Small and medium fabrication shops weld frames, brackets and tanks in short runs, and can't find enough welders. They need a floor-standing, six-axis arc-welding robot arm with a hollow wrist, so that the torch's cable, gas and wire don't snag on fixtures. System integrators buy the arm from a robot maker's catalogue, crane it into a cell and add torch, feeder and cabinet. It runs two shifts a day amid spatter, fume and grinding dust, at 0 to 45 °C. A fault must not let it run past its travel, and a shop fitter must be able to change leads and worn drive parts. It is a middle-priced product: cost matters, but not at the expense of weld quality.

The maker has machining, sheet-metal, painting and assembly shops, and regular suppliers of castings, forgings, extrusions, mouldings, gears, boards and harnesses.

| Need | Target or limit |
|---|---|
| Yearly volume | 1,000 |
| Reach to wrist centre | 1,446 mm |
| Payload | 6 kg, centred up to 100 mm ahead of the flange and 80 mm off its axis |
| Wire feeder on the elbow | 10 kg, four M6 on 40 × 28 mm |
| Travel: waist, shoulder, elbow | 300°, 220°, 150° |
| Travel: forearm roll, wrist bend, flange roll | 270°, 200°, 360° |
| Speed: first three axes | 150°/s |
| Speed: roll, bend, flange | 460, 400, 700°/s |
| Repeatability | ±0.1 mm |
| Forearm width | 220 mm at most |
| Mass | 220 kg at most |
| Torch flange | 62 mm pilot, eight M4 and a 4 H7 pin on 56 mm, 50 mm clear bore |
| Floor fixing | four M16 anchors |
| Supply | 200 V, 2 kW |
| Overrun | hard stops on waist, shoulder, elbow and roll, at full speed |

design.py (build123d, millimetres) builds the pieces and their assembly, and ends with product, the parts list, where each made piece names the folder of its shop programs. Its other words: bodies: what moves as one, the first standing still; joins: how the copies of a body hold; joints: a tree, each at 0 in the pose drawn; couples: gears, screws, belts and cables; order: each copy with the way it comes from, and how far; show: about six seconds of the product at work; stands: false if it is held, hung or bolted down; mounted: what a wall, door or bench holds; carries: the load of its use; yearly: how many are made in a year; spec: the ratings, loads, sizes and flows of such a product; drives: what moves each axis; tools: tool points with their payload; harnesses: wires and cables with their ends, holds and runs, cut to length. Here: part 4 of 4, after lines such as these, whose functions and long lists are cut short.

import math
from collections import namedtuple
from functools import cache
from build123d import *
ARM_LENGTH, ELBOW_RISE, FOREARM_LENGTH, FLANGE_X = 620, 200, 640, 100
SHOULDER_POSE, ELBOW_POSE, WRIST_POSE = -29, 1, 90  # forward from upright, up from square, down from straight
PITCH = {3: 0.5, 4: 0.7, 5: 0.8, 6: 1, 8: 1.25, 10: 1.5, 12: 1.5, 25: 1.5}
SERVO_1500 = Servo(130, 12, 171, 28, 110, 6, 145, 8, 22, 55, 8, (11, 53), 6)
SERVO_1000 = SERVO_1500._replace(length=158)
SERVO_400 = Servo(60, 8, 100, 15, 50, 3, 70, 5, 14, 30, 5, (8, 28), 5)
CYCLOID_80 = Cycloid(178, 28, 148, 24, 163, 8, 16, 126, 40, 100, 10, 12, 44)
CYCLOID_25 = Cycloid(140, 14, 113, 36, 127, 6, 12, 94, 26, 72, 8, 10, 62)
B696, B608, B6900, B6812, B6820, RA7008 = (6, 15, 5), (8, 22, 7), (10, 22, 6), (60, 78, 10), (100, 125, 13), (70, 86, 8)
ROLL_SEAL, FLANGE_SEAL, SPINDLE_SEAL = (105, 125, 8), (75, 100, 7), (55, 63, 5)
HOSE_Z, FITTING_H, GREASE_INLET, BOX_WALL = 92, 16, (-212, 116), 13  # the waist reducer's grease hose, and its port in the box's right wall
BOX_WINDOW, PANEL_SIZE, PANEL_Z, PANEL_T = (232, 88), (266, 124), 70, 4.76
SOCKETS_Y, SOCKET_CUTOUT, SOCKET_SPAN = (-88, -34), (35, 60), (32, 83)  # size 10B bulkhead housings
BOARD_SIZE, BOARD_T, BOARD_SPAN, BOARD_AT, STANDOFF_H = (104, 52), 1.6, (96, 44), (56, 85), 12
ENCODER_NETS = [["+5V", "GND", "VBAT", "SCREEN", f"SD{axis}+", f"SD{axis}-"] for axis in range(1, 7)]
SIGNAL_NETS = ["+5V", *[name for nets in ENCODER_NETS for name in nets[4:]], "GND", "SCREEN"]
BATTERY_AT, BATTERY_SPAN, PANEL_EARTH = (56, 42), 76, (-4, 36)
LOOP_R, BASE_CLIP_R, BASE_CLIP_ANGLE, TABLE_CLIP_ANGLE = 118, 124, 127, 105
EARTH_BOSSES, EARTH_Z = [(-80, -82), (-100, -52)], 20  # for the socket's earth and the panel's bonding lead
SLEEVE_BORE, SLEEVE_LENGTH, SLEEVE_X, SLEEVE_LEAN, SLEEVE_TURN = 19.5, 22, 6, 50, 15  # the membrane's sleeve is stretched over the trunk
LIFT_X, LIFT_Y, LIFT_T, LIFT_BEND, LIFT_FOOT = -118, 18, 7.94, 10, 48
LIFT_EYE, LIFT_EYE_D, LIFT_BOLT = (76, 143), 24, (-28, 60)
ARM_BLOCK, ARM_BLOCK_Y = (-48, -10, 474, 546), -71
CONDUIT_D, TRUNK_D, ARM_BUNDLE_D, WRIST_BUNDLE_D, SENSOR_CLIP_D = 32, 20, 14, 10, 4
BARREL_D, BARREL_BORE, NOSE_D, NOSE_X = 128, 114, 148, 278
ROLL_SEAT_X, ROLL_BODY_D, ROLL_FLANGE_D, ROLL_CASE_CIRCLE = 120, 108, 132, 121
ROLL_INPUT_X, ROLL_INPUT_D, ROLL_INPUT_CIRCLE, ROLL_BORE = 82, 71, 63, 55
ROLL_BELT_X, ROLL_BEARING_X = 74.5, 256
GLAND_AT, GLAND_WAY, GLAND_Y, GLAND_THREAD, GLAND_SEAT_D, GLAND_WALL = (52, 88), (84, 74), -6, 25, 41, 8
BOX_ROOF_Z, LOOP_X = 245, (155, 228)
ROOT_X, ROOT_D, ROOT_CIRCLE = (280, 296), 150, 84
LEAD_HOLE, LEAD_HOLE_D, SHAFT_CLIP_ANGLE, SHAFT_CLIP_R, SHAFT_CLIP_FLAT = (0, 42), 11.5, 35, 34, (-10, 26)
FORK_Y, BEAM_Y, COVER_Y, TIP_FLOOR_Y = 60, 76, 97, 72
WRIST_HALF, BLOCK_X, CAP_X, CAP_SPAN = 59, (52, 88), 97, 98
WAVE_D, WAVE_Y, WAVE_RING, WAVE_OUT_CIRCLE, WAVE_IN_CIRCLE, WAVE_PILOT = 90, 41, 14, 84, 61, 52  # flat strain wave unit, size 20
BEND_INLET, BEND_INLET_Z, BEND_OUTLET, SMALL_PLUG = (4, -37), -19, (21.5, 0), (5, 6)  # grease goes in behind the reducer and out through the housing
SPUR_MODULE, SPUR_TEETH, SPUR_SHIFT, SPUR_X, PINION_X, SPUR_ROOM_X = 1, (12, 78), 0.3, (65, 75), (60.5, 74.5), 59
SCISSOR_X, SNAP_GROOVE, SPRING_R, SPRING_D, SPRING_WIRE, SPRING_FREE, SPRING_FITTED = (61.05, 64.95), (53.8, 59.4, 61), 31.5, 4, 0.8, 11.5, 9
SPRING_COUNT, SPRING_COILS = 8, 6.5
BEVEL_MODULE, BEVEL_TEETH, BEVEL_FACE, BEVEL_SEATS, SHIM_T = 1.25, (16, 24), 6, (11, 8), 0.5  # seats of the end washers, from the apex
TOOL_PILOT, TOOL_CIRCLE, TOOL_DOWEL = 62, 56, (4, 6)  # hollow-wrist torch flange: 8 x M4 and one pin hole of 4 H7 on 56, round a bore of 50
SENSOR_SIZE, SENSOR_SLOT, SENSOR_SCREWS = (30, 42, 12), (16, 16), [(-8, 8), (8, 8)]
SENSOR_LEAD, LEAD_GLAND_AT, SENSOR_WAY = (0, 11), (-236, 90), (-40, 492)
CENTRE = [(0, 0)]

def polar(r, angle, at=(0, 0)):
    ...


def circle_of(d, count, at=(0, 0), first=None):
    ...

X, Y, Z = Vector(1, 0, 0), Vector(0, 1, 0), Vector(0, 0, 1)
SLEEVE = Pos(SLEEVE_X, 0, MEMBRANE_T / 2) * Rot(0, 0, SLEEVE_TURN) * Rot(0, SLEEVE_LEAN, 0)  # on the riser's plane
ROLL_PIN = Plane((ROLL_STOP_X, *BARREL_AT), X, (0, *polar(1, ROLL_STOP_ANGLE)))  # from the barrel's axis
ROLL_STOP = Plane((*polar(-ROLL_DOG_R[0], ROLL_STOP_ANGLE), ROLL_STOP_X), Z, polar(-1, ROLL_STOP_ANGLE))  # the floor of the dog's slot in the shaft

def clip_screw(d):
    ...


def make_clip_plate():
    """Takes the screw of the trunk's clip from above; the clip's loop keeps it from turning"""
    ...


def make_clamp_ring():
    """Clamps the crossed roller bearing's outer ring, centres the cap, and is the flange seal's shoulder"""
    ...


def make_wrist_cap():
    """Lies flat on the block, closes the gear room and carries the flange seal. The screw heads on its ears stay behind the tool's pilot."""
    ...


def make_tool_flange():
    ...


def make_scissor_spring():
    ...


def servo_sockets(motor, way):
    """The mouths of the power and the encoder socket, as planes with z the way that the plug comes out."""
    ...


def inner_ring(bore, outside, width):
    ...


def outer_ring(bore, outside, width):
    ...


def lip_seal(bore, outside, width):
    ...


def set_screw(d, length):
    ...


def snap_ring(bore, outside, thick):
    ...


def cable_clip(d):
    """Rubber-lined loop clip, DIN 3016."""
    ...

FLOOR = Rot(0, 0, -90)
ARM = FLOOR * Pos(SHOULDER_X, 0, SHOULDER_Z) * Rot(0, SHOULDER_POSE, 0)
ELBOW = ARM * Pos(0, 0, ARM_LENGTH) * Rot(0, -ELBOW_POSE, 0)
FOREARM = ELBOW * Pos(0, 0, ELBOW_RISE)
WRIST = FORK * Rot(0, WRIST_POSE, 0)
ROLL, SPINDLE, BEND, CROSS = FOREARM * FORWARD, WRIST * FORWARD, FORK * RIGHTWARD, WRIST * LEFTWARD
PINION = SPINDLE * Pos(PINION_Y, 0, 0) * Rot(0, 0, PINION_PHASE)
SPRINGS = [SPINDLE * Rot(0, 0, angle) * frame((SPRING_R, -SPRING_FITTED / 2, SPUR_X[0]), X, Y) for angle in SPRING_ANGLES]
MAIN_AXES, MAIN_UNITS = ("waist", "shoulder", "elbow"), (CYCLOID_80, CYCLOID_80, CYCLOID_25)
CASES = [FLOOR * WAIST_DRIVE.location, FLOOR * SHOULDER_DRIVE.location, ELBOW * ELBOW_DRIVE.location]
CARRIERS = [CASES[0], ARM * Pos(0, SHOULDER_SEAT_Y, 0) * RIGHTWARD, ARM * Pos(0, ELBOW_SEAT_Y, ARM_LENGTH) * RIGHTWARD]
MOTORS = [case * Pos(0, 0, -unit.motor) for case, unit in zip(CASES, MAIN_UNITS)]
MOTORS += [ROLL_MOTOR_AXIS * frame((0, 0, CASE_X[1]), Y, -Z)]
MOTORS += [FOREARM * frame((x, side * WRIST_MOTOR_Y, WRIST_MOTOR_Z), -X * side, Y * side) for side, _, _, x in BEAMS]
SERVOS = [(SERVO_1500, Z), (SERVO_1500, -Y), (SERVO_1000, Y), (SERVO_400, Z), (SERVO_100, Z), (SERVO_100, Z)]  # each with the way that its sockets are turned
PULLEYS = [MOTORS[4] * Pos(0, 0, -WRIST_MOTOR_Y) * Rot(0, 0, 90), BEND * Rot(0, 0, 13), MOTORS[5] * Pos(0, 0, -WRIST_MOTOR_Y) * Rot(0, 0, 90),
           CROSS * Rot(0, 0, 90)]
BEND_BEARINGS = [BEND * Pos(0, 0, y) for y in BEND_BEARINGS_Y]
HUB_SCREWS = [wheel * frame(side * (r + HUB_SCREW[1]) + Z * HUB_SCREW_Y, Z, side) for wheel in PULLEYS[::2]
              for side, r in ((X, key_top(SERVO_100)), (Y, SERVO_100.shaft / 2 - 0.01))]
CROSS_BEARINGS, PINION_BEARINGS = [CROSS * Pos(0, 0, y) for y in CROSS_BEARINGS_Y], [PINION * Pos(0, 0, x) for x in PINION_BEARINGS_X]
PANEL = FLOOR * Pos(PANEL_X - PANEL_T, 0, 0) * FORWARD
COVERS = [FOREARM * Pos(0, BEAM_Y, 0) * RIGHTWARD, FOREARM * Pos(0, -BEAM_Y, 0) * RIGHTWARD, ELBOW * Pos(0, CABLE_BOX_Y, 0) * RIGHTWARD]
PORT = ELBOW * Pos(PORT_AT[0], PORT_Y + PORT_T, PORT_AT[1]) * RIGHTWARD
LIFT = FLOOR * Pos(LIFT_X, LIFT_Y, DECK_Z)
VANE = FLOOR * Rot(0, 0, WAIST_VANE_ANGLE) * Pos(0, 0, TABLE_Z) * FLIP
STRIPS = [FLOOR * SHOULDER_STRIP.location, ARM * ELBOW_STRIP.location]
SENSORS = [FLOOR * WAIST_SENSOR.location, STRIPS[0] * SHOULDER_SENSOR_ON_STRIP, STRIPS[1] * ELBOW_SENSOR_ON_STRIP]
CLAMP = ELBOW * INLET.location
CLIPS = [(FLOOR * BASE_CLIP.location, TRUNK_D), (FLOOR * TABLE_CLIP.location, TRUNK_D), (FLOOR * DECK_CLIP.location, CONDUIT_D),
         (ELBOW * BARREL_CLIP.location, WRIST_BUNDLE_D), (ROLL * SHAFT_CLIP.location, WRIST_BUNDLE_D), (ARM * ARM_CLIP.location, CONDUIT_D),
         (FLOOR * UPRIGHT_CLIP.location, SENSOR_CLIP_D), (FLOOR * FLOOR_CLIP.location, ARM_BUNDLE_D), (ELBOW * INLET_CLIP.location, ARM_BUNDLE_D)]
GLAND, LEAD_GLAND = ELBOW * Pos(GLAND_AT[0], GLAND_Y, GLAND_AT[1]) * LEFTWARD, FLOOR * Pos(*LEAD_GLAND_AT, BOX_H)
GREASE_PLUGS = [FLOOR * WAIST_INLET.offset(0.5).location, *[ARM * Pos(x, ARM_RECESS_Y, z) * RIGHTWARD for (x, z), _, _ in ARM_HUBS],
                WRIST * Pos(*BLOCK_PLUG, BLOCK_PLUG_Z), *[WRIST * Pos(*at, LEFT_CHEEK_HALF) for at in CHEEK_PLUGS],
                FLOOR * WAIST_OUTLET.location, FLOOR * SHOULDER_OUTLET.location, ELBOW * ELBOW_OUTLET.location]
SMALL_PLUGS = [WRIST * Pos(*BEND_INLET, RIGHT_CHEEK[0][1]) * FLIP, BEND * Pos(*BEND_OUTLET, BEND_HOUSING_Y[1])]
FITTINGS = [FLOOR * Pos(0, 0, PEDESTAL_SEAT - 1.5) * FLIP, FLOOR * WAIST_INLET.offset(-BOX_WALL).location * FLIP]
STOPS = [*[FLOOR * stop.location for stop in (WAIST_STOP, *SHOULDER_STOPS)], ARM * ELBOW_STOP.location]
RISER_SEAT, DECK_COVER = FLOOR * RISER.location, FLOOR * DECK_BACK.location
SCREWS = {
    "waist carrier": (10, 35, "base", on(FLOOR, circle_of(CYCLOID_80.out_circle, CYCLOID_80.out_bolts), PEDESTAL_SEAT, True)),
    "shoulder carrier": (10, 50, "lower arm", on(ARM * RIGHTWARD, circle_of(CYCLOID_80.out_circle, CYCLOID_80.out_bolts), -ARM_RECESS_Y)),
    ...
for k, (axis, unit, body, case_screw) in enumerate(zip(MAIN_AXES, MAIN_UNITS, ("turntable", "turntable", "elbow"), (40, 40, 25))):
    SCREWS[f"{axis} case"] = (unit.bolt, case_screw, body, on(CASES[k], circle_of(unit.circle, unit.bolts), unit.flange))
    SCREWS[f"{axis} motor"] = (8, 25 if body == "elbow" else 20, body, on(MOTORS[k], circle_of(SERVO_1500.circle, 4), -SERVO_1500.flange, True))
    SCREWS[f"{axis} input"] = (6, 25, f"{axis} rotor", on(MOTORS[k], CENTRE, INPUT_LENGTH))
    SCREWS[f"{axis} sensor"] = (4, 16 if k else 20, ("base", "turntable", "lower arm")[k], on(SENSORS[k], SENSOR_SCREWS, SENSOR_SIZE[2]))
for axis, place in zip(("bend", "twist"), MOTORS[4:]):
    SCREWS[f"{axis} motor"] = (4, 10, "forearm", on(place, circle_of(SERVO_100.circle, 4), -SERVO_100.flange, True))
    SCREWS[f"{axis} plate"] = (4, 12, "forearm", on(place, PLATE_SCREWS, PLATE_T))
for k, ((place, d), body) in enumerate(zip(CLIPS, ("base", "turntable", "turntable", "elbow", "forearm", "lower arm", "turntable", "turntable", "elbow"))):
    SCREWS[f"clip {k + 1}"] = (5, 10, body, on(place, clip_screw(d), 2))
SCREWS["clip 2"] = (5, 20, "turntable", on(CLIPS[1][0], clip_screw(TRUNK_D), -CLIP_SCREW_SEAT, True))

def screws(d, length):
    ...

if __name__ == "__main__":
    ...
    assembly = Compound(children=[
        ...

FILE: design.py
        *[place * make_scissor_spring() for place in SPRINGS],  # Scissor spring
        SPINDLE * Pos(0, 0, SNAP_GROOVE[2] - 1.5) * snap_ring(SNAP_GROOVE[0], 58.4, 1.5),  # Snap ring-1
        SPINDLE * make_tool_flange(),  # Tool flange-1
        SPINDLE * Pos(0, 0, SPUR_X[1]) * inner_ring(*RA7008),  # Flange bearing inner-1
        SPINDLE * Pos(0, 0, SPUR_X[1]) * outer_ring(*RA7008),  # Flange bearing outer-1
        SPINDLE * Pos(0, 0, BLOCK_X[0] + 2) * lip_seal(*SPINDLE_SEAL),  # Spindle seal-1
        SPINDLE * Pos(0, 0, CAP_X - FLANGE_SEAL[2]) * lip_seal(*FLANGE_SEAL),  # Flange seal-1
        SPINDLE * make_clamp_ring(),  # Clamp ring-1
        SPINDLE * make_wrist_cap(),  # Wrist cap-1
        *[place * set_screw(8, 8) for place in GREASE_PLUGS],  # Grease plug
        *[place * set_screw(*SMALL_PLUG) for place in SMALL_PLUGS],  # Small grease plug
        *[place * cable_clip(d) for place, d in CLIPS[:2]],  # Trunk clip
        CLIPS[1][0] * Pos(*clip_screw(TRUNK_D)[0], 2) * make_clip_plate(),  # Clip plate-1
        *[place * cable_clip(d) for place, d in (CLIPS[2], CLIPS[5])],  # Conduit clip
        *[place * cable_clip(d) for place, d in CLIPS[7:]],  # Bundle clip
        *[place * cable_clip(d) for place, d in CLIPS[3:5]],  # Wrist lead clip
        CLIPS[6][0] * cable_clip(SENSOR_CLIP_D),  # Sensor lead clip-1
        *screws(3, 6),  # Screw M3x6
        *screws(3, 8),  # Screw M3x8
        *screws(3, 12),  # Screw M3x12
        *screws(3, 16),  # Screw M3x16
        *screws(3, 20),  # Screw M3x20
        *screws(4, 6),  # Screw M4x6
        *screws(4, 8),  # Screw M4x8
        *screws(4, 10),  # Screw M4x10
        *screws(4, 12),  # Screw M4x12
        *screws(4, 16),  # Screw M4x16
        *screws(4, 20),  # Screw M4x20
        *screws(4, 25),  # Screw M4x25
        *screws(5, 8),  # Screw M5x8
        *screws(5, 10),  # Screw M5x10
        *screws(5, 14),  # Screw M5x14
        *screws(5, 20),  # Screw M5x20
        *screws(5, 40),  # Screw M5x40
        *screws(5, 55),  # Screw M5x55
        *screws(6, 25),  # Screw M6x25
        *screws(6, 35),  # Screw M6x35
        *screws(8, 20),  # Screw M8x20
        *screws(8, 25),  # Screw M8x25
        *screws(8, 40),  # Screw M8x40
        *screws(10, 25),  # Screw M10x25
        *screws(10, 35),  # Screw M10x35
        *screws(10, 50),  # Screw M10x50
    ])


# ================================================================ product
def point(place, x=0, y=0, z=0):
    return [round(v, 3) for v in (place * Pos(x, y, z)).position]


def way(place, x=0, y=0, z=1):
    return [round(v, 6) for v in ((place * Pos(x, y, z)).position - place.position).normalized()]


def copies(piece, *numbers):
    return [f"{piece}-{n}" for n in numbers]


def screw_names(wanted):
    (d, length, _, places), sets = SCREWS[wanted], list(SCREWS)
    before = sum(len(SCREWS[name][3]) for name in sets[:sets.index(wanted)] if SCREWS[name][:2] == (d, length))
    return copies(f"Screw M{d}x{length}", *range(before + 1, before + len(places) + 1))


def threads(points, d, start, end, male=False):
    return [{"male": male, "d": d, "pitch": PITCH[d], "from": [*p, start], "to": [*p, end]} for p in points]


WHITE, BLACK, GREY, ORANGE = "#f6f4ef paint", "#1c1c1c paint", "#58595b paint", "#f7a60f paint"
IRON, CAST_ALUMINIUM, SHEET, ALLOY_STEEL = "ductile iron", "aluminium A356", "mild steel S235", "alloy steel 42CrMo4"
MADE = [
    (IRON, WHITE, ["Base", "Turntable", "Lower arm"]),
    (CAST_ALUMINIUM, WHITE, ["Elbow housing", "Forearm", "Wrist body", "Left cover", "Right cover", "Box cover"]),
    ("aluminium 5052-H32", WHITE, ["Gear cover", "Port cover", "Deck cover"]),
    ("aluminium 6063-T6", WHITE, ["Conduit saddle", "Conduit clamp"]),
    ("aluminium 6063-T6", "aluminium", ["Clip bar"]),
    ("aluminium 6061-T6", "#c9cbd0 paint", ["Wrist cap"]),
    ("aluminium 6061-T6", "anodised aluminium", ["Bend motor pulley", "Bend pulley", "Twist motor pulley", "Twist pulley", "Guide tube",
                                                 "Roll motor pulley", "Roll pulley", "Bend housing"]),
    (SHEET, WHITE, ["Connector panel", "Riser frame", "Roll motor plate", "Waist vane", "Shoulder sensor strip", "Elbow sensor strip"]),
    (SHEET, ORANGE, ["Lifting plate"]),
    (SHEET, BLACK, ["Motor guard"]),
    (SHEET, "zinc steel", ["Motor plate", "Bearing retainer", "Clip plate"]),
    ("case-hardening steel 16MnCr5", "steel", ["Ring gear", "Scissor gear", "Twist pinion"]),
    ("spring steel", "steel", ["Scissor spring"]),
    ("rubber CR", "black rubber", ["Riser membrane"]),
    (ALLOY_STEEL, "nickel", ["Tool flange"]),
    (ALLOY_STEEL, "blackened steel", ["Bend shaft", "Cross shaft", "Pinion spacer", "Cross spacer", "Trunnion", "Roll shaft", "Clamp ring",
                                      "Stop pin", "Roll stop pin", "Roll dog"]),
    ("acetal (POM)", "white plastic", ["Guide bush"]),
    ("FR4", "green plastic", ["Encoder board"]),
]
PIECES = {name: {"folder": name.lower().replace(" ", "_"), "material": material, "finish": finish} for material, finish, names in MADE for name in names}


def buy(name, parts, material="steel", finish="steel"):
    """One bought unit; parts gives each of its pieces with its grams."""
    PIECES.update({part: {"bought": name, "material": material, "finish": finish, "grams": grams} for part, grams in parts.items()})


EXTRAS = "with 24 V spring brake and multi-turn absolute encoder"
buy(f"AC servo motor 130 frame 200 V 1500 W 7.2 N m {EXTRAS}",
    {"Waist motor stator": 5600, "Shoulder motor stator": 5600, "Waist motor encoder": 400, "Shoulder motor encoder": 400,
                                                                "Main motor rotor": 2100, "Main motor brake": 1500})
buy(f"AC servo motor 130 frame 200 V 1000 W 4.8 N m {EXTRAS}",
    {"Elbow motor stator": 4700, "Elbow motor encoder": 400, "Elbow motor rotor": 1800, "Elbow motor brake": 1400})
buy(f"AC servo motor 60 frame 200 V 400 W 1.27 N m, IP67 sockets, {EXTRAS}",
    {"Roll motor stator": 1050, "Roll motor encoder": 70, "Roll motor rotor": 300, "Roll motor brake": 280})
buy(f"AC servo motor 40 frame 200 V 100 W 0.32 N m {EXTRAS}",
    {"Wrist motor stator": 390, "Wrist motor encoder": 30, "Wrist motor rotor": 120, "Wrist motor brake": 110})
# Ratios and torques are those of stock reducers; their flanges and bolt circles are sized to these hubs, not to one catalogue
buy("cycloidal reducer size 80, 121:1, 784 N m, with angular contact bearings",
    {"Reducer 80 case": 3500, "Reducer 80 carrier": 5400, "Reducer 80 input gear": 400})
buy("cycloidal reducer size 25, 121:1, 245 N m, with angular contact bearings",
    {"Reducer 25 case": 1550, "Reducer 25 carrier": 2600, "Reducer 25 input gear": 400})
buy("hollow cycloidal reducer, bore 55, 51:1, 78 N m, sealed and greased for life, with crossed roller bearing",
    {"Roll reducer case": 850, "Roll reducer output": 1050, "Roll reducer input": 600})
buy("flat strain wave reducer size 20, 50:1, 17 N m, with sealed crossed roller bearing and captive, self-aligning wave generator",
    {"Flexspline": 250, "Circular spline": 220, "Wave generator": 70})
# The bend belt's 80 N puts 110 N on the 6900 (C 2.7 kN) and 30 N on the 696.
buy("ball bearing 696, 6 x 15 x 5", {"Small bearing inner": 1.4, "Small bearing outer": 2.5})
buy("sealed ball bearing 6900, 10 x 22 x 6", {"Bend bearing inner": 3.5, "Bend bearing outer": 6})
# The cross shaft's 608s have rubber seals. The pinion's are open: grease goes in between them, and out past the bevel and the ring gear.
# At the 24 N m peak the worst of them carries 1170 N of its static 1370.
buy("BEARING 608", {"Cross bearing inner": 4, "Cross bearing outer": 8, "Pinion bearing inner": 4, "Pinion bearing outer": 8})
buy("sealed ball bearing 6812, 60 x 78 x 10", {"Trunnion bearing inner": 45, "Trunnion bearing outer": 60})
buy("ball bearing 6820, 100 x 125 x 13", {"Roll bearing inner": 130, "Roll bearing outer": 180})
buy("crossed roller bearing RA7008, 70 x 86 x 8", {"Flange bearing inner": 45, "Flange bearing outer": 55})
buy("case-hardened bevel gear of a lapped pair, module 1.25, 16 teeth, D bore 8", {"Bevel pinion": 9})
buy("case-hardened bevel gear of a lapped pair, module 1.25, 24 teeth, D bore 8", {"Bevel wheel": 25})
buy("washer DIN 440 M5", {"Pulley washer": 4})
buy("shaft end washer 4.3 x 11 x 1", {"Bevel washer": 0.6})
buy("shaft end washer 3.2 x 15 x 1.5", {"Bend washer": 2})
buy("parallel key DIN 6885 A 3 x 3 x 8", {"Bend key": 0.5})
buy("shim ring 8 x 12, chosen from 0.3 to 0.7 thick for 0.03 of play in the bevel teeth", {"Bevel shim": 0.3})
buy("snap ring SW 55 for shafts", {"Snap ring": 5}, "spring steel")
PIECES["Snap ring"]["flexible"] = True
buy("hardened dowel pin 16 x 40, ground 0.03 oversize", {"Elbow stop pin": 63})
buy("hardened dowel pin 5 x 16, ground 0.03 oversize", {"Root dowel": 2.4, "Cover dowel": 2.4})
buy("straight grease hose fitting, M8 taper thread, for hose 8 x 5", {"Hose fitting": 10}, "brass C360", "nickel")
PIECES["Hose fitting"]["threads"] = threads(CENTRE, 8, 1, -5, True)
buy("heavy-duty bulkhead socket size 10B, 42 crimp contacts and a leading earth with two terminals, 250 V 10 A, coded", {"Bulkhead socket": 170}, "aluminium", "grey paint")
buy("lithium battery pack 3.6 V 8.5 Ah, not rechargeable, in holder", {"Battery pack": 70}, "ABS", "black plastic")
buy("inductive slot sensor 24 V, 16 mm slot, with screw terminals", {"Home sensor": 30}, "PBT-GF30", "dark grey plastic")
for part, d, insert in (("Cable gland", GLAND_THREAD, " with split four-hole seal insert"), ("Lead gland", 12, "")):
    buy(f"cable gland M{d}x1.5{insert}", {part: d / 2}, "PA6", "black plastic")
    PIECES[part]["threads"] = threads(CENTRE, d, 0, -8, True)
for part, d in (("Trunk clip", TRUNK_D), ("Conduit clip", CONDUIT_D), ("Bundle clip", ARM_BUNDLE_D), ("Wrist lead clip", WRIST_BUNDLE_D),
                ("Sensor lead clip", SENSOR_CLIP_D)):
    buy(f"lined loop clip DIN 3016, {d} mm", {part: d}, finish="zinc steel")
for part, name, grams in (("Input seal", "lip seal 40 x 55 x 7", 12), ("Roll seal", "lip seal 105 x 125 x 8", 50), ("Flange seal", "lip seal 75 x 100 x 7", 35),
                          ("Spindle seal", "lip seal 55 x 63 x 5", 6), ("Bend seal", "lip seal 12 x 22 x 7", 4),
                          ("Access cap", "sealing cap 16 x 4", 2), ("Inlet grommet", "slit collar grommet 18 x 24 x 14", 4),
                          ("Sealing cap", "sealing cap 24 x 4", 3), ("Large case O-ring", "ORING 144.8x2", 2), ("Small case O-ring", "ORING 109.8x2", 1),
                          ("Carrier O-ring", "ORING 48x2", 1), ("Stop buffer", "buffer sleeve 16 x 24 x 18, 90 Shore A", 7),
                          ("Roll belt", "toothed belt HTD 399-3M-9", 9),
                          ("Bend belt", "toothed belt HTD 675-3M-9", 15), ("Twist belt", "toothed belt HTD 600-3M-9", 13)):
    buy(name, {part: grams}, "rubber NBR", "black rubber")
PIECES.update({"Standoff": {"bought": f"STANDOFF M3x{STANDOFF_H}"}, "Grease plug": {"bought": "ISO4026 M8x8"},
               "Small grease plug": {"bought": "ISO4026 M5x6"}, "Hub set screw": {"bought": "ISO4026 M3x6"}})
PIECES.update({f"Screw M{d}x{length}": {"bought": f"ISO4762 M{d}x{length}", "finish": "zinc steel"} for d, length, _, _ in SCREWS.values()})
for part in PIECES:
    if part.endswith(("motor stator", "motor encoder")):
        PIECES[part]["finish"] = GREY if part.startswith("Waist") else BLACK
for part, motor in (("Main", SERVO_1500), ("Elbow", SERVO_1000), ("Roll", SERVO_400)):
    PIECES[f"{part} motor rotor"]["threads"] = threads(CENTRE, motor.end_screw, motor.shaft_l, motor.shaft_l - 3 * motor.end_screw)
for size, unit in ((80, CYCLOID_80), (25, CYCLOID_25)):
    PIECES[f"Reducer {size} case"]["finish"] = WHITE
    PIECES[f"Reducer {size} carrier"]["threads"] = threads(circle_of(unit.out_circle, unit.out_bolts), unit.out_bolt, unit.face, unit.face - 20)
PIECES["Roll reducer input"]["threads"] = threads(circle_of(ROLL_INPUT_CIRCLE, 6), 3, ROLL_INPUT_X, ROLL_INPUT_X + 8)
PIECES["Circular spline"]["threads"] = threads(circle_of(WAVE_IN_CIRCLE, 12), 3, FORK_Y, FORK_Y - 10)

# Stator, rotor, brake and encoder of the six motors; case, carrier and input gear of the three main reducers.
MOTOR_PARTS = [[f"{axis} motor stator-{n}", f"{kind} motor rotor-{m}", f"{kind} motor brake-{m}", f"{axis} motor encoder-{n}"] for axis, n, kind, m in
               (("Waist", 1, "Main", 1), ("Shoulder", 1, "Main", 2), ("Elbow", 1, "Elbow", 1), ("Roll", 1, "Roll", 1), ("Wrist", 1, "Wrist", 1),
                ("Wrist", 2, "Wrist", 2))]
REDUCER_PARTS = [[f"Reducer {size} {part}-{n}" for part in ("case", "carrier", "input gear")] for size, n in ((80, 1), (80, 2), (25, 1))]
CASE_RINGS = ["Large case O-ring-1", "Large case O-ring-2", "Small case O-ring-1"]
STOP_PINS, SCISSOR_SPRINGS = [*copies("Stop pin", 1, 2, 3), "Elbow stop pin-1"], copies("Scissor spring", *range(1, SPRING_COUNT + 1))


def standing(*axes):
    return [part for k in axes for part in MOTOR_PARTS[k] if "rotor" not in part]


BODIES = {
    "base": ["Base-1", "Connector panel-1", "Encoder board-1", "Battery pack-1", *copies("Standoff", 1, 2, 3, 4), *copies("Bulkhead socket", 1, 2),
             "Home sensor-1",
             "Reducer 80 carrier-1", "Carrier O-ring-1", "Grease plug-1", "Trunk clip-1", "Lead gland-1", "Stop pin-1", "Stop buffer-1",
             *copies("Hose fitting", 1, 2)],
    "turntable": ["Turntable-1", "Lifting plate-1", "Waist vane-1", "Shoulder sensor strip-1", "Home sensor-2", *copies("Reducer 80 case", 1, 2),
                  *CASE_RINGS[:2],
                  *copies("Input seal", 1, 2), *standing(0, 1), "Trunk clip-2", "Conduit clip-1", "Sensor lead clip-1", "Bundle clip-1", "Deck cover-1",
                  "Riser membrane-1", "Riser frame-1", "Clip plate-1", *copies("Stop pin", 2, 3), *copies("Stop buffer", 2, 3), *copies("Grease plug", 7, 8)],
    "lower arm": ["Lower arm-1", "Conduit saddle-1", "Conduit clip-2", "Elbow sensor strip-1", "Home sensor-3", "Reducer 80 carrier-2", "Reducer 25 carrier-1",
                  *copies("Carrier O-ring", 2, 3), *copies("Grease plug", 2, 3), "Elbow stop pin-1", "Stop buffer-4"],
    "elbow": ["Elbow housing-1", "Clip bar-1", "Conduit clamp-1", "Box cover-1", "Port cover-1", "Gear cover-1", "Guide tube-1", "Motor guard-1",
              "Cable gland-1", "Reducer 25 case-1", CASE_RINGS[2],
              "Input seal-3", *standing(2, 3), "Roll reducer case-1", "Roll bearing outer-1", "Roll seal-1", "Grease plug-9",
              "Roll motor plate-1", "Roll belt-1", "Wrist lead clip-1", "Roll stop pin-1", *copies("Cover dowel", 1, 2), "Inlet grommet-1", "Bundle clip-2"],
    "forearm": ["Forearm-1", "Left cover-1", "Right cover-1", "Roll shaft-1", "Roll reducer output-1", "Roll bearing inner-1", *standing(4, 5),
                *copies("Motor plate", 1, 2), "Bend belt-1",
                "Twist belt-1", "Circular spline-1", "Bend bearing outer-1", "Bend seal-1", "Bearing retainer-1", "Trunnion bearing outer-1",
                "Bend housing-1", "Root dowel-1", "Wrist lead clip-2", "Roll dog-1", "Guide bush-1", *copies("Access cap", 1, 2), "Small grease plug-2"],
    "wrist": ["Wrist body-1", "Wrist cap-1", "Flexspline-1", "Trunnion-1", "Trunnion bearing inner-1", *copies("Cross bearing outer", 1, 2),
              *copies("Pinion bearing outer", 1, 2), "Sealing cap-1", "Flange bearing outer-1", "Spindle seal-1", "Flange seal-1",
              *copies("Grease plug", 4, 5, 6), "Small grease plug-1", "Small bearing outer-1", "Clamp ring-1"],
    "flange": ["Tool flange-1", "Ring gear-1", "Scissor gear-1", *SCISSOR_SPRINGS, "Snap ring-1", "Flange bearing inner-1"],
    **{f"{axis} rotor": [MOTOR_PARTS[k][1], REDUCER_PARTS[k][2]] for k, axis in enumerate(MAIN_AXES)},
    "roll input": ["Roll reducer input-1", "Roll pulley-1"],
    "roll rotor": ["Roll motor rotor-1", "Roll motor pulley-1", "Pulley washer-1"],
    "bend input": ["Bend shaft-1", "Wave generator-1", "Bend pulley-1", "Bend key-1", "Bend washer-1", "Small bearing inner-1", "Bend bearing inner-1"],
    "bend rotor": ["Wrist motor rotor-1", "Bend motor pulley-1", *copies("Hub set screw", 1, 2)],
    "twist pinion": ["Twist pinion-1", "Pinion spacer-1", "Bevel wheel-1", "Bevel shim-2", "Bevel washer-2", *copies("Pinion bearing inner", 1, 2)],
    "cross shaft": ["Cross shaft-1", "Cross spacer-1", "Bevel pinion-1", "Bevel shim-1", "Bevel washer-1", "Twist pulley-1", *copies("Cross bearing inner", 1, 2)],
    "twist rotor": ["Wrist motor rotor-2", "Twist motor pulley-1", *copies("Hub set screw", 3, 4)],
}
for name, (_, _, body, _) in SCREWS.items():
    BODIES[body] += screw_names(name)

# The outer rings of the roll and trunnion bearings slide in H7 bores, and come out with their shafts.
PRESSED = {
    "Connector panel-1": copies("Standoff", 1, 2, 3, 4),
    "Base-1": ["Stop pin-1"],
    "Turntable-1": [*copies("Input seal", 1, 2), *copies("Stop pin", 2, 3)],
    "Lower arm-1": ["Elbow stop pin-1"],
    **{pin: [f"Stop buffer-{n}"] for n, pin in enumerate(STOP_PINS, 1)},
    "Elbow housing-1": ["Input seal-3", "Roll seal-1", "Roll stop pin-1", *copies("Cover dowel", 1, 2), "Inlet grommet-1"],
    "Roll shaft-1": ["Roll bearing inner-1", "Root dowel-1", "Guide bush-1"],
    "Forearm-1": copies("Access cap", 1, 2),
    "Bend housing-1": ["Bend seal-1"],
    "Trunnion-1": ["Trunnion bearing inner-1", *copies("Cross bearing outer", 1, 2)],
    "Wrist body-1": ["Sealing cap-1", "Spindle seal-1", "Small bearing outer-1", *copies("Pinion bearing outer", 1, 2)],
    "Wrist cap-1": ["Flange seal-1"],
}


def hinge(name, on_body, moves, place, axis=Z, limits=None):
    return {"name": name, "type": "hinge", "on": on_body, "moves": moves, "at": point(place), "axis": way(place, *axis),
            **({"range": limits} if limits else {})}


# The ranges are the controller's limits, counted from the pose as drawn. Waist, shoulder, elbow and roll meet their end stops 1 to 3 degrees beyond them.
JOINTS = [
    hinge("waist", "base", "turntable", CASES[0], -Z, [-170, 170]),
    hinge("shoulder", "turntable", "lower arm", CASES[1], -Z, [-90 - SHOULDER_POSE, 155 - SHOULDER_POSE]),
    hinge("elbow", "lower arm", "elbow", CASES[2], Z, [-90 - ELBOW_POSE, 80 - ELBOW_POSE]),
    hinge("roll", "elbow", "forearm", ROLL * Pos(0, 0, ROLL_BEARING_X), Z, [-150, 150]),
    hinge("bend", "forearm", "wrist", BEND, Z, [-45, 180]),
    hinge("twist", "wrist", "flange", SPINDLE * Pos(0, 0, SPUR_X[1]), Z, [-210, 210]),
    *[hinge(f"{axis} rotor", body, f"{axis} rotor", place) for axis, body, place in
      zip((*MAIN_AXES, "roll", "bend", "twist"), ("turntable", "turntable", "elbow", "elbow", "forearm", "forearm"), MOTORS)],
    hinge("roll input", "elbow", "roll input", ROLL * Pos(0, 0, ROLL_SEAT_X)),
    hinge("bend input", "forearm", "bend input", BEND_BEARINGS[1]),
    hinge("twist pinion", "wrist", "twist pinion", PINION_BEARINGS[1]),
    hinge("cross shaft", "wrist", "cross shaft", CROSS_BEARINGS[1]),
]
COUPLES = [
    *[{"follows": f"{axis} rotor", "drive": axis, "ratio": ratio, "between": [parts[2], parts[1]], "unit": True}
      for axis, parts, ratio in zip(MAIN_AXES, REDUCER_PARTS, (121, -121, -121))],
    {"follows": "roll input", "drive": "roll", "ratio": -51, "between": ["Roll reducer input-1", "Roll reducer output-1"], "unit": True},
    {"follows": "roll rotor", "drive": "roll input", "between": ["Roll motor pulley-1", "Roll pulley-1"], "belt": "Roll belt-1"},
    {"follows": "bend input", "drive": "bend", "ratio": -50, "between": ["Wave generator-1", "Flexspline-1"], "unit": True},
    {"follows": "bend rotor", "drive": "bend input", "between": ["Bend motor pulley-1", "Bend pulley-1"], "belt": "Bend belt-1"},
    {"follows": "twist pinion", "drive": "twist", "ratio": -SPUR_TEETH[1] / SPUR_TEETH[0], "between": ["Twist pinion-1", "Ring gear-1"]},
    {"follows": "cross shaft", "drive": "twist pinion", "ratio": -BEVEL_TEETH[1] / BEVEL_TEETH[0], "between": ["Bevel pinion-1", "Bevel wheel-1"]},
    # Bending the wrist also rolls the bevel pair, and the twist motor turns to make up for it; this couple leaves that share out
    {"follows": "twist rotor", "drive": "cross shaft", "between": ["Twist motor pulley-1", "Twist pulley-1"], "belt": "Twist belt-1"},
]
# Rated N m, peak N m, degrees a second. No torque exceeds the gearing's rating, or what the motor gives through it at 80%.
RATINGS = {"waist": (690, 1960, 150), "shoulder": (690, 1960, 150), "elbow": (245, 612, 150), "roll": (70, 156, 460), "bend": (17, 39, 400),
           "twist": (11, 24, 700)}
DRIVES = [{"joint": joint, "by": parts[:2], "rated": rated, "peak": peak, "speed": speed, "brake": True}
          for (joint, (rated, peak, speed)), parts in zip(RATINGS.items(), MOTOR_PARTS)]
DRIVES[5]["with"] = "bend"


# ---------------------------------------------------------------- order of assembly
def put(names, place=None, travel=60, side=Z):
    """One step; the pieces come from that side of the place."""
    return {"put": [names] if isinstance(names, str) else names, **({"from": way(place, *side), "travel": travel} if place else {})}


def thread_in(names, place, *legs):
    """One step with several straight moves, listed from the pieces' seat outward."""
    return {"put": names, "path": [[leg.length * v for v in way(place, *leg)] for leg in legs]}


def bolt(*sets, reach=5):
    return [put(screw_names(name), SCREWS[name][3][0], SCREWS[name][1] + reach) for name in sets]


def group(name, *steps):
    return {"group": name, "steps": list(steps)}


def bearing(name, number=1):
    return [f"{name} bearing inner-{number}", f"{name} bearing outer-{number}"]


def fit_reducer(k):
    name = f"{MAIN_AXES[k]} reducer"
    return [group(name, put(REDUCER_PARTS[k][:2]), put(CASE_RINGS[k], CASES[k], 40, -Z), put(f"Carrier O-ring-{k + 1}", CASES[k], 10)),
            put(f"Input seal-{k + 1}", CASES[k], 30, -Z), put(f"@{name}", CASES[k], 80), *bolt(f"{MAIN_AXES[k]} case")]


def fit_main_motor(k):
    name = f"{MAIN_AXES[k]} motor"
    return [group(name, put(MOTOR_PARTS[k]), put(REDUCER_PARTS[k][2], MOTORS[k]), *bolt(f"{MAIN_AXES[k]} input")), put(f"@{name}", MOTORS[k], 100, -Z),
            *bolt(name)]


def fit_wrist_drive(k, axis, *fix_pulley):
    motor, wheel = MOTORS[4 + k], PULLEYS[2 * k + 1]
    return [group(f"{axis} motor", put(MOTOR_PARTS[4 + k]), put(f"Motor plate-{k + 1}", motor, 30), *bolt(f"{axis} motor", reach=100),
                  put(f"{axis.title()} motor pulley-1", motor, 30), *[put(f"Hub set screw-{n + 1}", HUB_SCREWS[n], 12) for n in (2 * k, 2 * k + 1)]),
            put(f"@{axis} motor", motor, 120), put(f"{axis.title()} belt-1", motor, 30), put(f"{axis.title()} pulley-1", wheel, 30),
            *fix_pulley, *bolt(f"{axis} plate")]


def fit_stops(*numbers):
    return [put(copy, STOPS[n - 1], 55) for n in numbers for copy in (STOP_PINS[n - 1], f"Stop buffer-{n}")]


def fit_plugs(*numbers):
    return [put(f"Grease plug-{n}", GREASE_PLUGS[n - 1], 30) for n in numbers]


# Covers, guide tube, circular spline, bend housing, trunnion and wrist cap go on with liquid gasket, and the gear rooms are filled with grease through their plugs
# The spindle goes in until the scissor gear alone meshes, is turned on by one tooth against the held pinion, and is then pushed home.
ORDER = [
    put("Base-1"), *bolt("earth"), *fit_stops(1), put("Lead gland-1", LEAD_GLAND),
    put("Hose fitting-1", FITTINGS[0], 12), thread_in(["Hose fitting-2"], FLOOR, 40 * Y, -40 * Z, -70 * X), *fit_plugs(1),
    group("turntable", put("Turntable-1"), *fit_stops(2, 3), *fit_reducer(0), put("Deck cover-1", DECK_COVER), *bolt("deck cover"),
          put("Waist vane-1", VANE), *bolt("vane"), put("Riser membrane-1", RISER_SEAT), thread_in(["Riser frame-1"], RISER_SEAT, 3 * Z, 6 * Y, 60 * Z),
          *bolt("riser frame"), put("Trunk clip-2", CLIPS[1][0]), put("Clip plate-1", CLIPS[1][0]), *bolt("clip 2"),
          put("Sensor lead clip-1", CLIPS[6][0]), *bolt("clip 7")),
    put("Trunk clip-1", FLOOR, 170), *bolt("clip 1"),
    put("@turntable", FLOOR, 80), *bolt("waist carrier"), put("Home sensor-1", SENSORS[0], 40), *bolt("waist sensor"),
    *fit_main_motor(0), *fit_reducer(1), *fit_main_motor(1), *fit_plugs(7, 8), put("Conduit clip-1", FLOOR), *bolt("clip 3"),
    put("Bundle clip-1", FLOOR), *bolt("clip 8"),
    put("Shoulder sensor strip-1", STRIPS[0]), *bolt("shoulder strip"), put("Home sensor-2", SENSORS[1]), *bolt("shoulder sensor"),
    group("lower arm", put("Lower arm-1"), *fit_stops(4)),
    put("@lower arm", CARRIERS[1], 120), *bolt("shoulder carrier"), *fit_plugs(2, 3), put("Conduit clip-2", CLIPS[5][0]), *bolt("clip 6"),
    group("elbow", put("Elbow housing-1"), *fit_reducer(2), *fit_plugs(9), put("Roll stop pin-1", ELBOW * ROLL_PIN.location),
          put(copies("Cover dowel", 1, 2), ROLL, 20, -Z),
          put(["Roll reducer case-1", "Roll reducer output-1", "Roll reducer input-1"], ROLL, 90, -Z), *bolt("roll case"),
          group("roll shaft", put("Roll shaft-1"), put(bearing("Roll"), ROLL, 140, -Z), put("Root dowel-1", ROLL, 20), put("Guide bush-1", ROLL, 20, -Z),
                put("Roll dog-1", ROLL * ROLL_STOP.location, 20), *bolt("roll dog"),
                put("Wrist lead clip-2", CLIPS[4][0]), *bolt("clip 5")),
          put("@roll shaft", ROLL, 160), *bolt("roll output"), put("Roll seal-1", ROLL, 30),
          group("roll motor", put(MOTOR_PARTS[3]), put("Roll motor plate-1", ROLL, 40, -Z), *bolt("roll motor", reach=120)),
          thread_in(["@roll motor"], ROLL, 10 * X, 30 * Z, 100 * X), *bolt("roll plate"),
          put("Roll motor pulley-1", ROLL, 80, -Z), put("Pulley washer-1", ROLL, 20, -Z), *bolt("roll motor pulley"),
          put("Roll belt-1", ROLL, 30, -Z), put("Roll pulley-1", ROLL, 40, -Z), *bolt("roll pulley"),
          put("Gear cover-1", ROLL, 30, -Z), *bolt("gear cover"), put("Guide tube-1", ROLL, 110, -Z), *bolt("guide tube"),
          put("Cable gland-1", GLAND, 30), *fit_main_motor(2),
          group("clip bar", put("Clip bar-1"), put("Wrist lead clip-1", ELBOW), *bolt("clip 4")), put("@clip bar", ELBOW, 130, -Y), *bolt("clip bar"),
          put("Inlet grommet-1", CLAMP), put("Conduit clamp-1", CLAMP), *bolt("conduit clamp")),
    put("@elbow", CASES[2], 80, -Z), *bolt("elbow carrier"),
    group("elbow sensor", put("Elbow sensor strip-1"), put("Home sensor-3", SENSORS[2]), *bolt("elbow sensor")), put("@elbow sensor", STRIPS[1]),
    *bolt("elbow strip"),
    put("Forearm-1", ROLL, 30), *bolt("root", reach=165), put(copies("Access cap", 1, 2), ROLL, 20),
    group("wrist", put("Wrist body-1"), put(bearing("Pinion", 2), PINION), put("Twist pinion-1", PINION, 90),
          put("Pinion spacer-1", PINION, 110, -Z), put(bearing("Pinion", 1), PINION, 80, -Z), put("Spindle seal-1", SPINDLE),
          group("spindle", put("Tool flange-1"), put(bearing("Flange"), SPINDLE, 20, -Z), put("Ring gear-1", SPINDLE, 20, -Z), *bolt("ring gear"),
                put(SCISSOR_SPRINGS, SPINDLE, 20, -Z), put("Scissor gear-1", SPINDLE, 20, -Z), put("Snap ring-1", SPINDLE, 10, -Z)),
          put("@spindle", SPINDLE), put("Clamp ring-1", SPINDLE), *bolt("clamp ring"), put("Wrist cap-1", SPINDLE), *bolt("wrist cap"),
          put("Flange seal-1", SPINDLE), *fit_plugs(4, 5, 6), put("Small grease plug-1", SMALL_PLUGS[0], 20), put(bearing("Small"), BEND),
          put(["Flexspline-1", "Circular spline-1", "Wave generator-1"], BEND, 30), *bolt("flexspline")),
    group("bend housing", put("Bend housing-1"), put("Bend seal-1", BEND, 20, -Z), put("Small grease plug-2", BEND, 20)),
    put("@wrist", SPINDLE, 130), put("Bend shaft-1", BEND), put("@bend housing", BEND), *bolt("circular spline"),
    put(bearing("Bend"), BEND), put("Bearing retainer-1", BEND), *bolt("bend retainer"), thread_in(["Bend key-1"], PULLEYS[1], 3 * X, 20 * Z),
    put("Bevel shim-2", PINION, 80, -Z), thread_in(["Bevel wheel-1"], WRIST, -13 * X, 60 * Y), put("Bevel washer-2", PINION, 70, -Z),
    *bolt("bevel wheel", reach=60), put("Sealing cap-1", PINION, 10, -Z),
    group("trunnion", put("Trunnion-1"), put(bearing("Trunnion"), CROSS, 20, -Z), put(bearing("Cross", 2), CROSS), put("Cross shaft-1", CROSS),
          put("Cross spacer-1", CROSS, 30, -Z), put(bearing("Cross", 1), CROSS, 30, -Z), put("Bevel shim-1", CROSS, 20, -Z),
          put("Bevel pinion-1", CROSS, 20, -Z), put("Bevel washer-1", CROSS, 20, -Z), *bolt("bevel pinion")),
    put("@trunnion", CROSS), *bolt("trunnion"),
    *fit_wrist_drive(0, "bend", put("Bend washer-1", BEND, 20), *bolt("bend pulley")),
    *fit_wrist_drive(1, "twist", *bolt("twist pulley")),
    put("Conduit saddle-1", CARRIERS[1]), *bolt("saddle", "clamp slit"), put("Bundle clip-2", CLIPS[8][0]), *bolt("clip 9"),
    group("panel", put("Connector panel-1"), put(copies("Standoff", 1, 2, 3, 4), PANEL, 20, -Z), put("Encoder board-1", PANEL), *bolt("board"),
          put("Battery pack-1", PANEL), *bolt("battery", "panel earth"), put(copies("Bulkhead socket", 1, 2), PANEL, 20, -Z), *bolt("sockets")),
    put("@panel", PANEL, 60, -Z), *bolt("panel"),
    put("Left cover-1", COVERS[0], 30, -Z), *bolt("left cover"), put("Right cover-1", COVERS[1], 30), *bolt("right cover"), put("Box cover-1", COVERS[2], 30),
    *bolt("box cover"),
    put("Port cover-1", PORT, 30, -Z), *bolt("port cover"), put("Motor guard-1", FOREARM, 90, Y), *bolt("guard"), put("Lifting plate-1", FLOOR),
    *bolt("lifting plate"),
]


# ---------------------------------------------------------------- wiring
# The cabinet is left out; it holds the six drives, the brake outputs and the stop circuit. Its rails arrive at the two bulkhead sockets:
#   power socket:  a row of contacts for each motor: U, V, W at 200 V (7, 7, 4.5, 2.4, 0.9 and 0.9 A), a gap, and its brake at 24 V (0.3 to 0.9 A).
#                  Its earth makes first and breaks last; one terminal goes to the base and the panel, the other to the six motors.
#   signal socket: 5 V 0.6 A, six data pairs and their screen, through the encoder board to the encoders; 24 V 0.05 A and an input for each home sensor.
#                  The board bonds the screens to the panel.
#   battery pack:  3.6 V through a fuse and a diode on the encoder board; it keeps the encoders' turn counts while the cabinet is off
MOTOR_WIRES = [("AWG16", 7, 0.9), ("AWG16", 7, 0.9), ("AWG18", 4.5, 0.8), ("AWG22", 2.4, 0.4), ("AWG24", 0.9, 0.3),
               ("AWG24", 0.9, 0.3)]  # size, amps, brake amps
MOTOR_PLUGS = [("M23", "M17")] * 3 + [("M12 power", "M8 6")] + [("Micro-Fit 2x3", "JST PHD 2x3")] * 2
ENCODER_COLOURS, SENSOR_COLOURS = ["red", "black", "orange", "grey", "blue", "violet"], ["brown", "blue", "black"]  # grey: the screen's sleeved drain wire
# The trunk parts from the elbow's and the wrist's leads in the cable box, where four plug pairs lie against the front wall and the roof.
# Each pair: its kind, and its plane with z leading on from the trunk.
BOX_PLUGS = {"elbow power": ("Micro-Fit 2x6", Plane((234, -128, 172), Z, Y)), "elbow signal": ("Nano-Fit 2x6", Plane((234, -128, 194), Z, Y)),
             "wrist power": ("Micro-Fit 2x7", Plane((192, -140, 240), Y, -X)), "wrist signal": ("Nano-Fit 2x7", Plane((192, -163, 240), Y, -X))}


def end(copy, by, place, at=(0, 0, 0), out=Z, **words):
    return {"on": copy, "by": by, "at": point(place, *at), "out": way(place, *out), "row": way(place, *X), **words}


def done(screw_set):
    return screw_names(screw_set)[-1]


def contacts(socket, numbers=(), earth=0):
    """Crimp contacts of a bulkhead socket, six to a row, and its upper (1) or lower (-1) earth terminal."""
    spots = {str(n + 1): (SOCKETS_Y[socket] + 5 * (n % 6 - 2.5), PANEL_Z + 7 * (3 - n // 6), 10) for n in numbers}
    spots.update({"PE": (SOCKETS_Y[socket], PANEL_Z + 26 * earth, 10)} if earth else {})
    middle = [sum(v) / len(spots) for v in zip(*spots.values())]
    return end(f"Bulkhead socket-{socket + 1}", "ferrule", PANEL, middle, pins={pin: point(PANEL, *spot) for pin, spot in spots.items()})


def motor_plugs(k, screw_set, **words):
    (motor, turned_to), (stator, _, _, encoder) = SERVOS[k], MOTOR_PARTS[k]
    owners = (stator if k < 4 else encoder, stator if k == 3 else encoder)
    return {f"{role} {k + 1}": end(owner, kind, MOTORS[k] * mouth.location, after=done(screw_set), **words)
            for role, owner, kind, mouth in zip(("motor", "encoder"), owners, MOTOR_PLUGS[k], servo_sockets(motor, turned_to))}


def box_plugs(leads, trunk=False, **words):
    """The trunk's halves of the two plug pairs for these leads, or the leads' own."""
    return {name: end("Elbow housing-1", kind, ELBOW * place.location, out=-Z if trunk else Z, after=done("clamp slit"), **words,
                      **({} if trunk else {"mates": f"Trunk.{name}"}))
            for name, (kind, place) in BOX_PLUGS.items() if name.startswith(leads)}


def in_box(role, k):
    """The plug in the cable box that serves one of motors 3 to 6, and the number of pins before its own."""
    return f"{'elbow' if k < 4 else 'wrist'} {role}", 6 * (k % 2)


def motor_cores(k):
    size, amps, brake = MOTOR_WIRES[k]
    return [*[(f"M{k + 1} {phase}", size, colour, amps) for phase, colour in zip("UVW", ("red", "white", "black"))], ("PE", size, "green-yellow", 0),
            (f"M{k + 1} BRAKE+", "AWG24", "yellow", brake), (f"M{k + 1} BRAKE-", "AWG24", "grey", brake)]


def motor_wires(k, start, finish):
    pin = lambda plug, before, n, net: "earth splice.1" if (plug, net) == ("power", "PE") else f"{plug}.{before + n}"
    return [[net, pin(*start, n, net), pin(*finish, n, net), f"{size} flex {colour}", amps] for n, (net, size, colour, amps) in enumerate(motor_cores(k), 1)]


def motor_cable(k, kind):
    plug, before = in_box("power", k)
    return {"kind": kind, "from": plug, "to": f"motor {k + 1}",
            "cores": [[net, str(before + n), str(n), colour, amps] for n, (net, _, colour, amps) in enumerate(motor_cores(k), 1)]}


def encoder_cable(k, start, finish):
    cores = [[net, str(start[1] + n), str(finish[1] + n), colour, 0.1] for n, (net, colour) in enumerate(zip(ENCODER_NETS[k], ENCODER_COLOURS), 1)]
    return {"kind": "3x2x0.14 screened twisted-pair robot cable", "d": 4, "from": start[0], "to": finish[0], "cores": cores}


def sensor_cable(k):
    cores = [[net, str(19 + 3 * k + n), str(n + 1), colour, 0.02] for n, (net, colour) in enumerate(zip(("+24V", "0V", f"HOME{k + 1}"), SENSOR_COLOURS))]
    return {"kind": "3x0.14 robot cable", "d": 3.5, "from": "signal", "to": f"sensor {k + 1}", "cores": cores}


def hold(place, at, direction, by=None):
    return {"at": point(place, *at), "along": way(place, *direction), **({"by": by} if by else {})}


def clipped(k, by):
    return {**hold(CLIPS[k][0], (0, 0, CLIPS[k][1] / 2 + 2), Y, by), "after": done(f"clip {k + 1}")}


def via(place, *spots):
    return [point(place, *spot) for spot in spots]


def rolling_loop(place, r, start, bend, finish, low, high):
    """A U that lies round an axis and rolls as it turns: out from one angle to the bend, and back to another at a second level."""
    half = (high - low) / 2
    out, back = ([(a, level) for a in range(bend, limit - 15, 30)] for limit, level in ((start, low), (finish, high)))
    turn = [(bend - math.degrees(x / r), low + half + z) for x, z in (polar(half, a) for a in (-45, 0, 45))]
    return via(place, *[(*polar(r, angle), level) for angle, level in out[::-1] + turn + back])


def covered(cover, *route):
    return {"via": list(route), "cover": cover}


CONDUIT = "conduit 24"
# The trunk's lower end is threaded down through the membrane and clipped under the turntable on the bench.
# Its loop is clipped in the base while the turntable hangs above it; the rest lies coiled on the deck until the arm is built.
TRUNK = {
    "name": "Trunk",
    "after": done("clip 2"),
    "ends": {
        "power": contacts(0, [n for n in range(36) if n % 6 != 3], 1),
        "earth splice": hold(FLOOR, (-196, -86, 76), (1, 0.2, 0.1), "splice"),
        "signal": contacts(1, range(21, 27)),
        **{f"board {k + 1}": {"board": "Encoder board-1", "ref": f"J{k + 1}", "keyed": "numbered sleeves, in the order of the axes"} for k in range(6)},
        **motor_plugs(0, "waist motor"), **motor_plugs(1, "shoulder motor"), **box_plugs("elbow", True), **box_plugs("wrist", True),
        "sensor 2": end("Home sensor-2", "ferrule", SENSORS[1], (SENSOR_SIZE[0] / 2, 6, 8), X, row=way(SENSORS[1], *Y), after=done("shoulder sensor")),
        "sensor 3": end("Home sensor-3", "ferrule", SENSORS[2], (-SENSOR_SIZE[0] / 2, 8, 8), -X, row=way(SENSORS[2], *Y), after=done("elbow strip")),
    },
    "holds": {
        "box": hold(FLOOR, (-120, 56, 36), (0.65, 0.73, -0.2)),
        "base clip": clipped(0, "Trunk clip-1"),
        "table clip": clipped(1, "Trunk clip-2"),
        "membrane": hold(RISER_SEAT * SLEEVE, (0, 0, SLEEVE_LENGTH - 6), Z, "Riser membrane-1"),
        "riser": hold(RISER_SEAT * SLEEVE, (0, 0, SLEEVE_LENGTH + 20), Z),
        "floor clip": clipped(7, "Bundle clip-1"),
        "deck clip": clipped(2, "Conduit clip-1"),
        "upright": clipped(6, "Sensor lead clip-1"),
        "saddle": clipped(5, "Conduit clip-2"),
        "clamp": {**hold(CLAMP, (0, 0, 4), Z, "Conduit clamp-1"), "after": done("clamp slit")},
        "inlet": clipped(8, "Bundle clip-2"),
    },
    "runs": [
        covered("ties", "power", 48, "earth splice", 262, *via(FLOOR, (-160, -62, 90), (-110, -55, 92), (-105, -25, 55), (-138, 15, 42)), "box"),
        ["signal", 265, *via(FLOOR, (-190, -40, 60), (-150, -45, 40), (-165, 10, 35)), "box"],
        *[[f"board {k + 1}", 240, *via(FLOOR, (-165, 36 + 7 * k, 112), (-140, 10 + 8 * k, 85), (-165, 20 + 4 * k, 55)), "box"] for k in range(6)],
        covered("braid", "box", 65, "base clip"),
        covered("braid", "base clip", 790, *rolling_loop(FLOOR, LOOP_R, BASE_CLIP_ANGLE, -5, TABLE_CLIP_ANGLE, 27, 194), "table clip"),
        covered("sleeve", "table clip", 95, "membrane", 26, "riser"),
        covered("sleeve", "riser", 115, "motor 1"),
        ["riser", 135, "encoder 1"],
        covered("sleeve", "riser", 300, *via(FLOOR, (-95, 85, 275), (-30, 118, 255), (30, 135, 305)), "motor 2"),
        covered("sleeve", "riser", 335, *via(FLOOR, (-100, 95, 285), (-35, 132, 268), (25, 158, 312)), "encoder 2"),
        ["riser", 385, *via(FLOOR, (-60, 88, 232), (10, 96, 235), (68, 70, 262), (71, 20, 290)), "upright",
         246, *via(FLOOR, (71, -9, 405), (62, -15, 450), (76, -26, 498), (100, -35, 526)), "sensor 2"],
        covered("sleeve", "riser", 120, *via(FLOOR, (-110, 5, 250)), "floor clip", 71, "deck clip"),
        covered(CONDUIT, "deck clip", 612, *via(FLOOR, (15, -124, 242), (75, -150, 254), (130, -158, 306), (149, -160, 368), (140, -165, 450)),
                *via(ARM, (0, -160, 150)), "saddle"),
        ["saddle", 290, *via(ARM, (-18, -144, 350), (-36, -139, 460), *[(SENSOR_WAY[0], y, SENSOR_WAY[1]) for y in (-116, ARM_BLOCK_Y)]), "sensor 3"],
        covered(CONDUIT, "saddle", 525, *via(ARM, (-10, -170, 450), (15, -190, 570), (80, -170, 660)), "clamp"),
        ["clamp", 36, "inlet"],
        ["inlet", 105, *via(ELBOW, (195, -162, 170)), "elbow power"],
        ["inlet", 115, *via(ELBOW, (195, -166, 186)), "elbow signal"],
        ["inlet", 135, *via(ELBOW, (185, -142, 185), (220, -140, 218)), "wrist power"],
        ["inlet", 140, *via(ELBOW, (190, -153, 182), (224, -160, 214)), "wrist signal"],
    ],
    "wires": [["PE", "power.PE", "earth splice.1", "2.5 mm2 green-yellow"]]
    + [wire for k in range(6) for wire in motor_wires(k, ("power", 6 * k), (f"motor {k + 1}", 0) if k < 2 else in_box("power", k))],
    "cables": [encoder_cable(k, (f"board {k + 1}", 0), (f"encoder {k + 1}", 0) if k < 2 else in_box("signal", k)) for k in range(6)]
    + [sensor_cable(1), sensor_cable(2)],
}
# Four sheathed cables, each through its own hole of the gland's seal.
ELBOW_LEADS = {
    "name": "Elbow leads",
    "after": done("elbow motor"),
    "ends": {**box_plugs("elbow", fitted_in_place=True), **motor_plugs(2, "elbow motor"), **motor_plugs(3, "elbow motor")},
    "holds": {
        "neck": hold(ELBOW, (208, -72, 156), (-0.5, 0.7, -0.5)),
        "gland": hold(GLAND, (0, 0, 20), Z, "Cable gland-1"),
        "guard": hold(ELBOW, (136, 94, 128), (0.7, 0.1, 0.7)),
    },
    "runs": [
        ["elbow power", 61, "neck"],
        ["elbow signal", 73, "neck"],
        covered("ties", "neck", 250, *via(ELBOW, (175, -35, 120), (130, -30, 90), (80, -40, 76)), "gland"),
        covered("sleeve", "gland", 236, *via(ELBOW, (35, 65, 100), (-25, 115, 125), (-72, 130, 115)), "motor 3"),
        covered("sleeve", "gland", 271, *via(ELBOW, (40, 80, 95), (-15, 145, 118), (-70, 162, 108)), "encoder 3"),
        covered("sleeve", "gland", 145, *via(ELBOW, (70, 62, 92)), "guard"),
        ["guard", 58, "motor 4"],
        ["guard", 73, "encoder 4"],
    ],
    "cables": [motor_cable(2, "6x0.75 robot cable"), motor_cable(3, "6x0.34 robot cable"),
               *[encoder_cable(k, in_box("signal", k), (f"encoder {k + 1}", 0)) for k in (2, 3)]],
}
# They are threaded and clipped on the roll shaft on the bench, and go into the barrel with it. The clip window lets them be changed in place.
WRIST_LEADS = {
    "name": "Wrist leads",
    "after": done("clip 5"),
    "ends": {
        **box_plugs("wrist"), **motor_plugs(4, "twist plate", fitted_in_place=True), **motor_plugs(5, "twist plate", fitted_in_place=True),
        "jacket 5": {"on": "Forearm-1", **hold(FOREARM, (320, 22, 38), (0.3, 1, 0), "strip"), "after": done("root")},
        "jacket 6": {"on": "Forearm-1", **hold(FOREARM, (380, -22, 38), -Y, "strip"), "after": done("root")},
    },
    "holds": {"box": hold(ELBOW, (LOOP_X[0], -108, 235), Y), "barrel clip": clipped(3, "Wrist lead clip-1"), "shaft clip": clipped(4, "Wrist lead clip-2"),
              "lead hole": hold(ROLL, (*LEAD_HOLE, NOSE_X), Z)},
    "runs": [
        ["wrist power", 50, "box"],
        ["wrist signal", 72, "box"],
        covered("braid", "box", 36, "barrel clip", 375, *rolling_loop(ROLL, 46, 125, -45, SHAFT_CLIP_ANGLE, *LOOP_X), "shaft clip"),
        covered("braid", "shaft clip", 77, *via(ROLL, (*LEAD_HOLE, ROLL_BEARING_X)), "lead hole"),
        ["lead hole", 54, *via(ROLL, (*LEAD_HOLE, ROOT_X[1])), "jacket 5",
         148, *via(FOREARM, (332, 44, 35), (364, 44, 35), (380, 20, 37)), "jacket 6"],
        ["jacket 5", 70, *via(FOREARM, (324, 41, 45), (336, 58, 45)), "motor 5"],
        covered("twisted", "jacket 5", 72, *via(FOREARM, (324, 41, 54), (336, 56, 58)), "encoder 5"),
        ["jacket 6", 76, *via(FOREARM, (389, -41, 45), (403, -58, 45)), "motor 6"],
        covered("twisted", "jacket 6", 72, *via(FOREARM, (389, -41, 57), (403, -56, 57)), "encoder 6"),
    ],
    "wires": [wire for k in (4, 5) for wire in motor_wires(k, in_box("power", k), (f"motor {k + 1}", 0))]
    + [[net, f"jacket {k + 1}.{n}", f"encoder {k + 1}.{n}", f"0.14 mm2 {colour}", 0.1] for k in (4, 5)
       for n, (net, colour) in enumerate(zip(ENCODER_NETS[k], ENCODER_COLOURS), 1)],
    "cables": [encoder_cable(k, in_box("signal", k), (f"jacket {k + 1}", 0)) for k in (4, 5)],
}


def earth_lug(k):
    return end(screw_names("earth")[k], "ring M5", FLOOR, (*EARTH_BOSSES[k], EARTH_Z), (-1, 0.4 * k, 0), row=way(FLOOR))


HARNESSES = [
    TRUNK, ELBOW_LEADS, WRIST_LEADS,
    {"name": "Waist sensor", "after": done("waist sensor"),  # it is wired before it is screwed down, with the gland slack
     "ends": {"signal": contacts(1, range(18, 21)), "sensor 1": end("Home sensor-1", "ferrule", SENSORS[0], (*SENSOR_LEAD, 0), -Z)},
     "holds": {"gland": hold(LEAD_GLAND, (0, 0, 9), Z, "Lead gland-1")},
     "runs": [["sensor 1", 52, "gland", 236, *via(FLOOR, (*LEAD_GLAND_AT, 124), (-215, 78, 108), (-195, 20, 110), (-210, -35, 85)), "signal"]],
     "cables": [sensor_cable(0)]},
    {"name": "Earth", "after": done("earth"),
     "ends": {"socket": contacts(0, earth=-1), "stud": earth_lug(0)},
     "runs": [["socket", 290, *via(FLOOR, (-205, -108, 36), (-218, -70, 22), (-185, -45, 22), (-145, -72, 22)), "stud"]],
     "wires": [["PE", "socket.PE", "stud.1", "2.5 mm2 green-yellow"]]},
    {"name": "Panel bond", "after": done("earth"),
     "ends": {"panel": end(done("panel earth"), "ring M4", PANEL, (*PANEL_EARTH, PANEL_T), Y, row=way(PANEL)), "stud": earth_lug(1)},
     "runs": [["panel", 270, *via(FLOOR, (-238, -4, 62), (-215, 0, 35), (-190, 30, 20), (-160, -15, 20)), "stud"]],
     "wires": [["PE", "panel.1", "stud.1", "2.5 mm2 green-yellow"]]},
    {"name": "Grease hose", "after": "Hose fitting-2",
     "ends": {name: end(f"Hose fitting-{k + 1}", "fitting", FITTINGS[k], (0, 0, FITTING_H)) for k, name in enumerate(("reducer", "inlet"))},
     "runs": [["reducer", 294, *via(FLOOR, (-40, 0, HOSE_Z), (-80, 0, HOSE_Z), (-130, -22, 104), (-185, -60, 116)), "inlet"]],
     "cables": [{"kind": "PU hose 8x5", "d": 8, "from": "inlet", "to": "reducer"}]},
    {"name": "Signal link", "after": done("sockets"),
     "ends": {"signal": contacts(1, range(len(SIGNAL_NETS))), "board": {"board": "Encoder board-1", "ref": "J7"}},
     "runs": [covered("twisted", "signal", 135, *via(FLOOR, (-205, 10, 70)), "board")],
     "wires": [[net, f"signal.{n}", f"board.{n}", "AWG24 " + dict(zip(ENCODER_NETS[0][:4], ENCODER_COLOURS)).get(net, ENCODER_COLOURS[4 + n % 2]),
                0.6 * (net in ("+5V", "GND"))] for n, net in enumerate(SIGNAL_NETS, 1)]},
    {"name": "Battery lead", "after": done("battery"),
     "ends": {"pack": end("Battery pack-1", "lead", PANEL, (BATTERY_AT[0] - 22, BATTERY_AT[1], PANEL_T + 29)),
              "board": {"board": "Encoder board-1", "ref": "J8"}},
     "runs": [["pack", 105, *via(FLOOR, (-200, 26, 72)), "board"]],
     "wires": [["CELL1", "pack.1", "board.1", "AWG24 red"], ["GND", "pack.2", "board.2", "AWG24 black"]]},
]

product = {
    "name": "Six-axis hollow-wrist welding arm, 1446 mm, 6 kg",
    "yearly": 1000,
    "pieces": PIECES,
    "bodies": BODIES,
    "joins": [[part, holder, "press"] for holder, parts in PRESSED.items() for part in parts],
    "joints": JOINTS,
    "couples": COUPLES,
    "drives": DRIVES,
    "tools": [{"on": "Tool flange-1", "at": point(SPINDLE, z=FLANGE_X), "payload_kg": 6}],
    "order": ORDER,
    "harnesses": HARNESSES,
    "show": [
        {"move": {"waist": -35, "shoulder": 55, "elbow": -5, "roll": 25, "bend": 35, "twist": -110}, "seconds": 1.5},
        {"move": {"waist": 0, "shoulder": 42, "elbow": -20, "roll": 0, "bend": 35, "twist": 0}, "seconds": 1.3, "steady": True},
        {"move": {"waist": 35, "shoulder": 55, "elbow": -5, "roll": -25, "bend": 35, "twist": 110}, "seconds": 1.3, "steady": True},
        {"move": {"waist": 45, "shoulder": 50, "elbow": 5, "roll": -85, "bend": 20, "twist": 180}, "seconds": 1},
        {"move": {"waist": 0, "shoulder": 0, "elbow": 0, "roll": 0, "bend": 0, "twist": 0}, "seconds": 1.5},
    ],
    "stands": False,
    "mounted": ["Base-1"],
    "carries": [{"on": ["Tool flange-1"], "newtons": 60}, {"on": ["Elbow housing-1"], "newtons": 100}],
    "spec": {"grams": 180000, "volts": 200, "watts": 2000, "mates": [["Tool flange-1", f"PCD {TOOL_CIRCLE}"]],
             "loads": [{"on": "Lifting plate-1", "newtons": 1880, "way": [0, 0, 1], "at": point(LIFT, -LIFT_T / 2, 0, LIFT_EYE[1])}]},
}
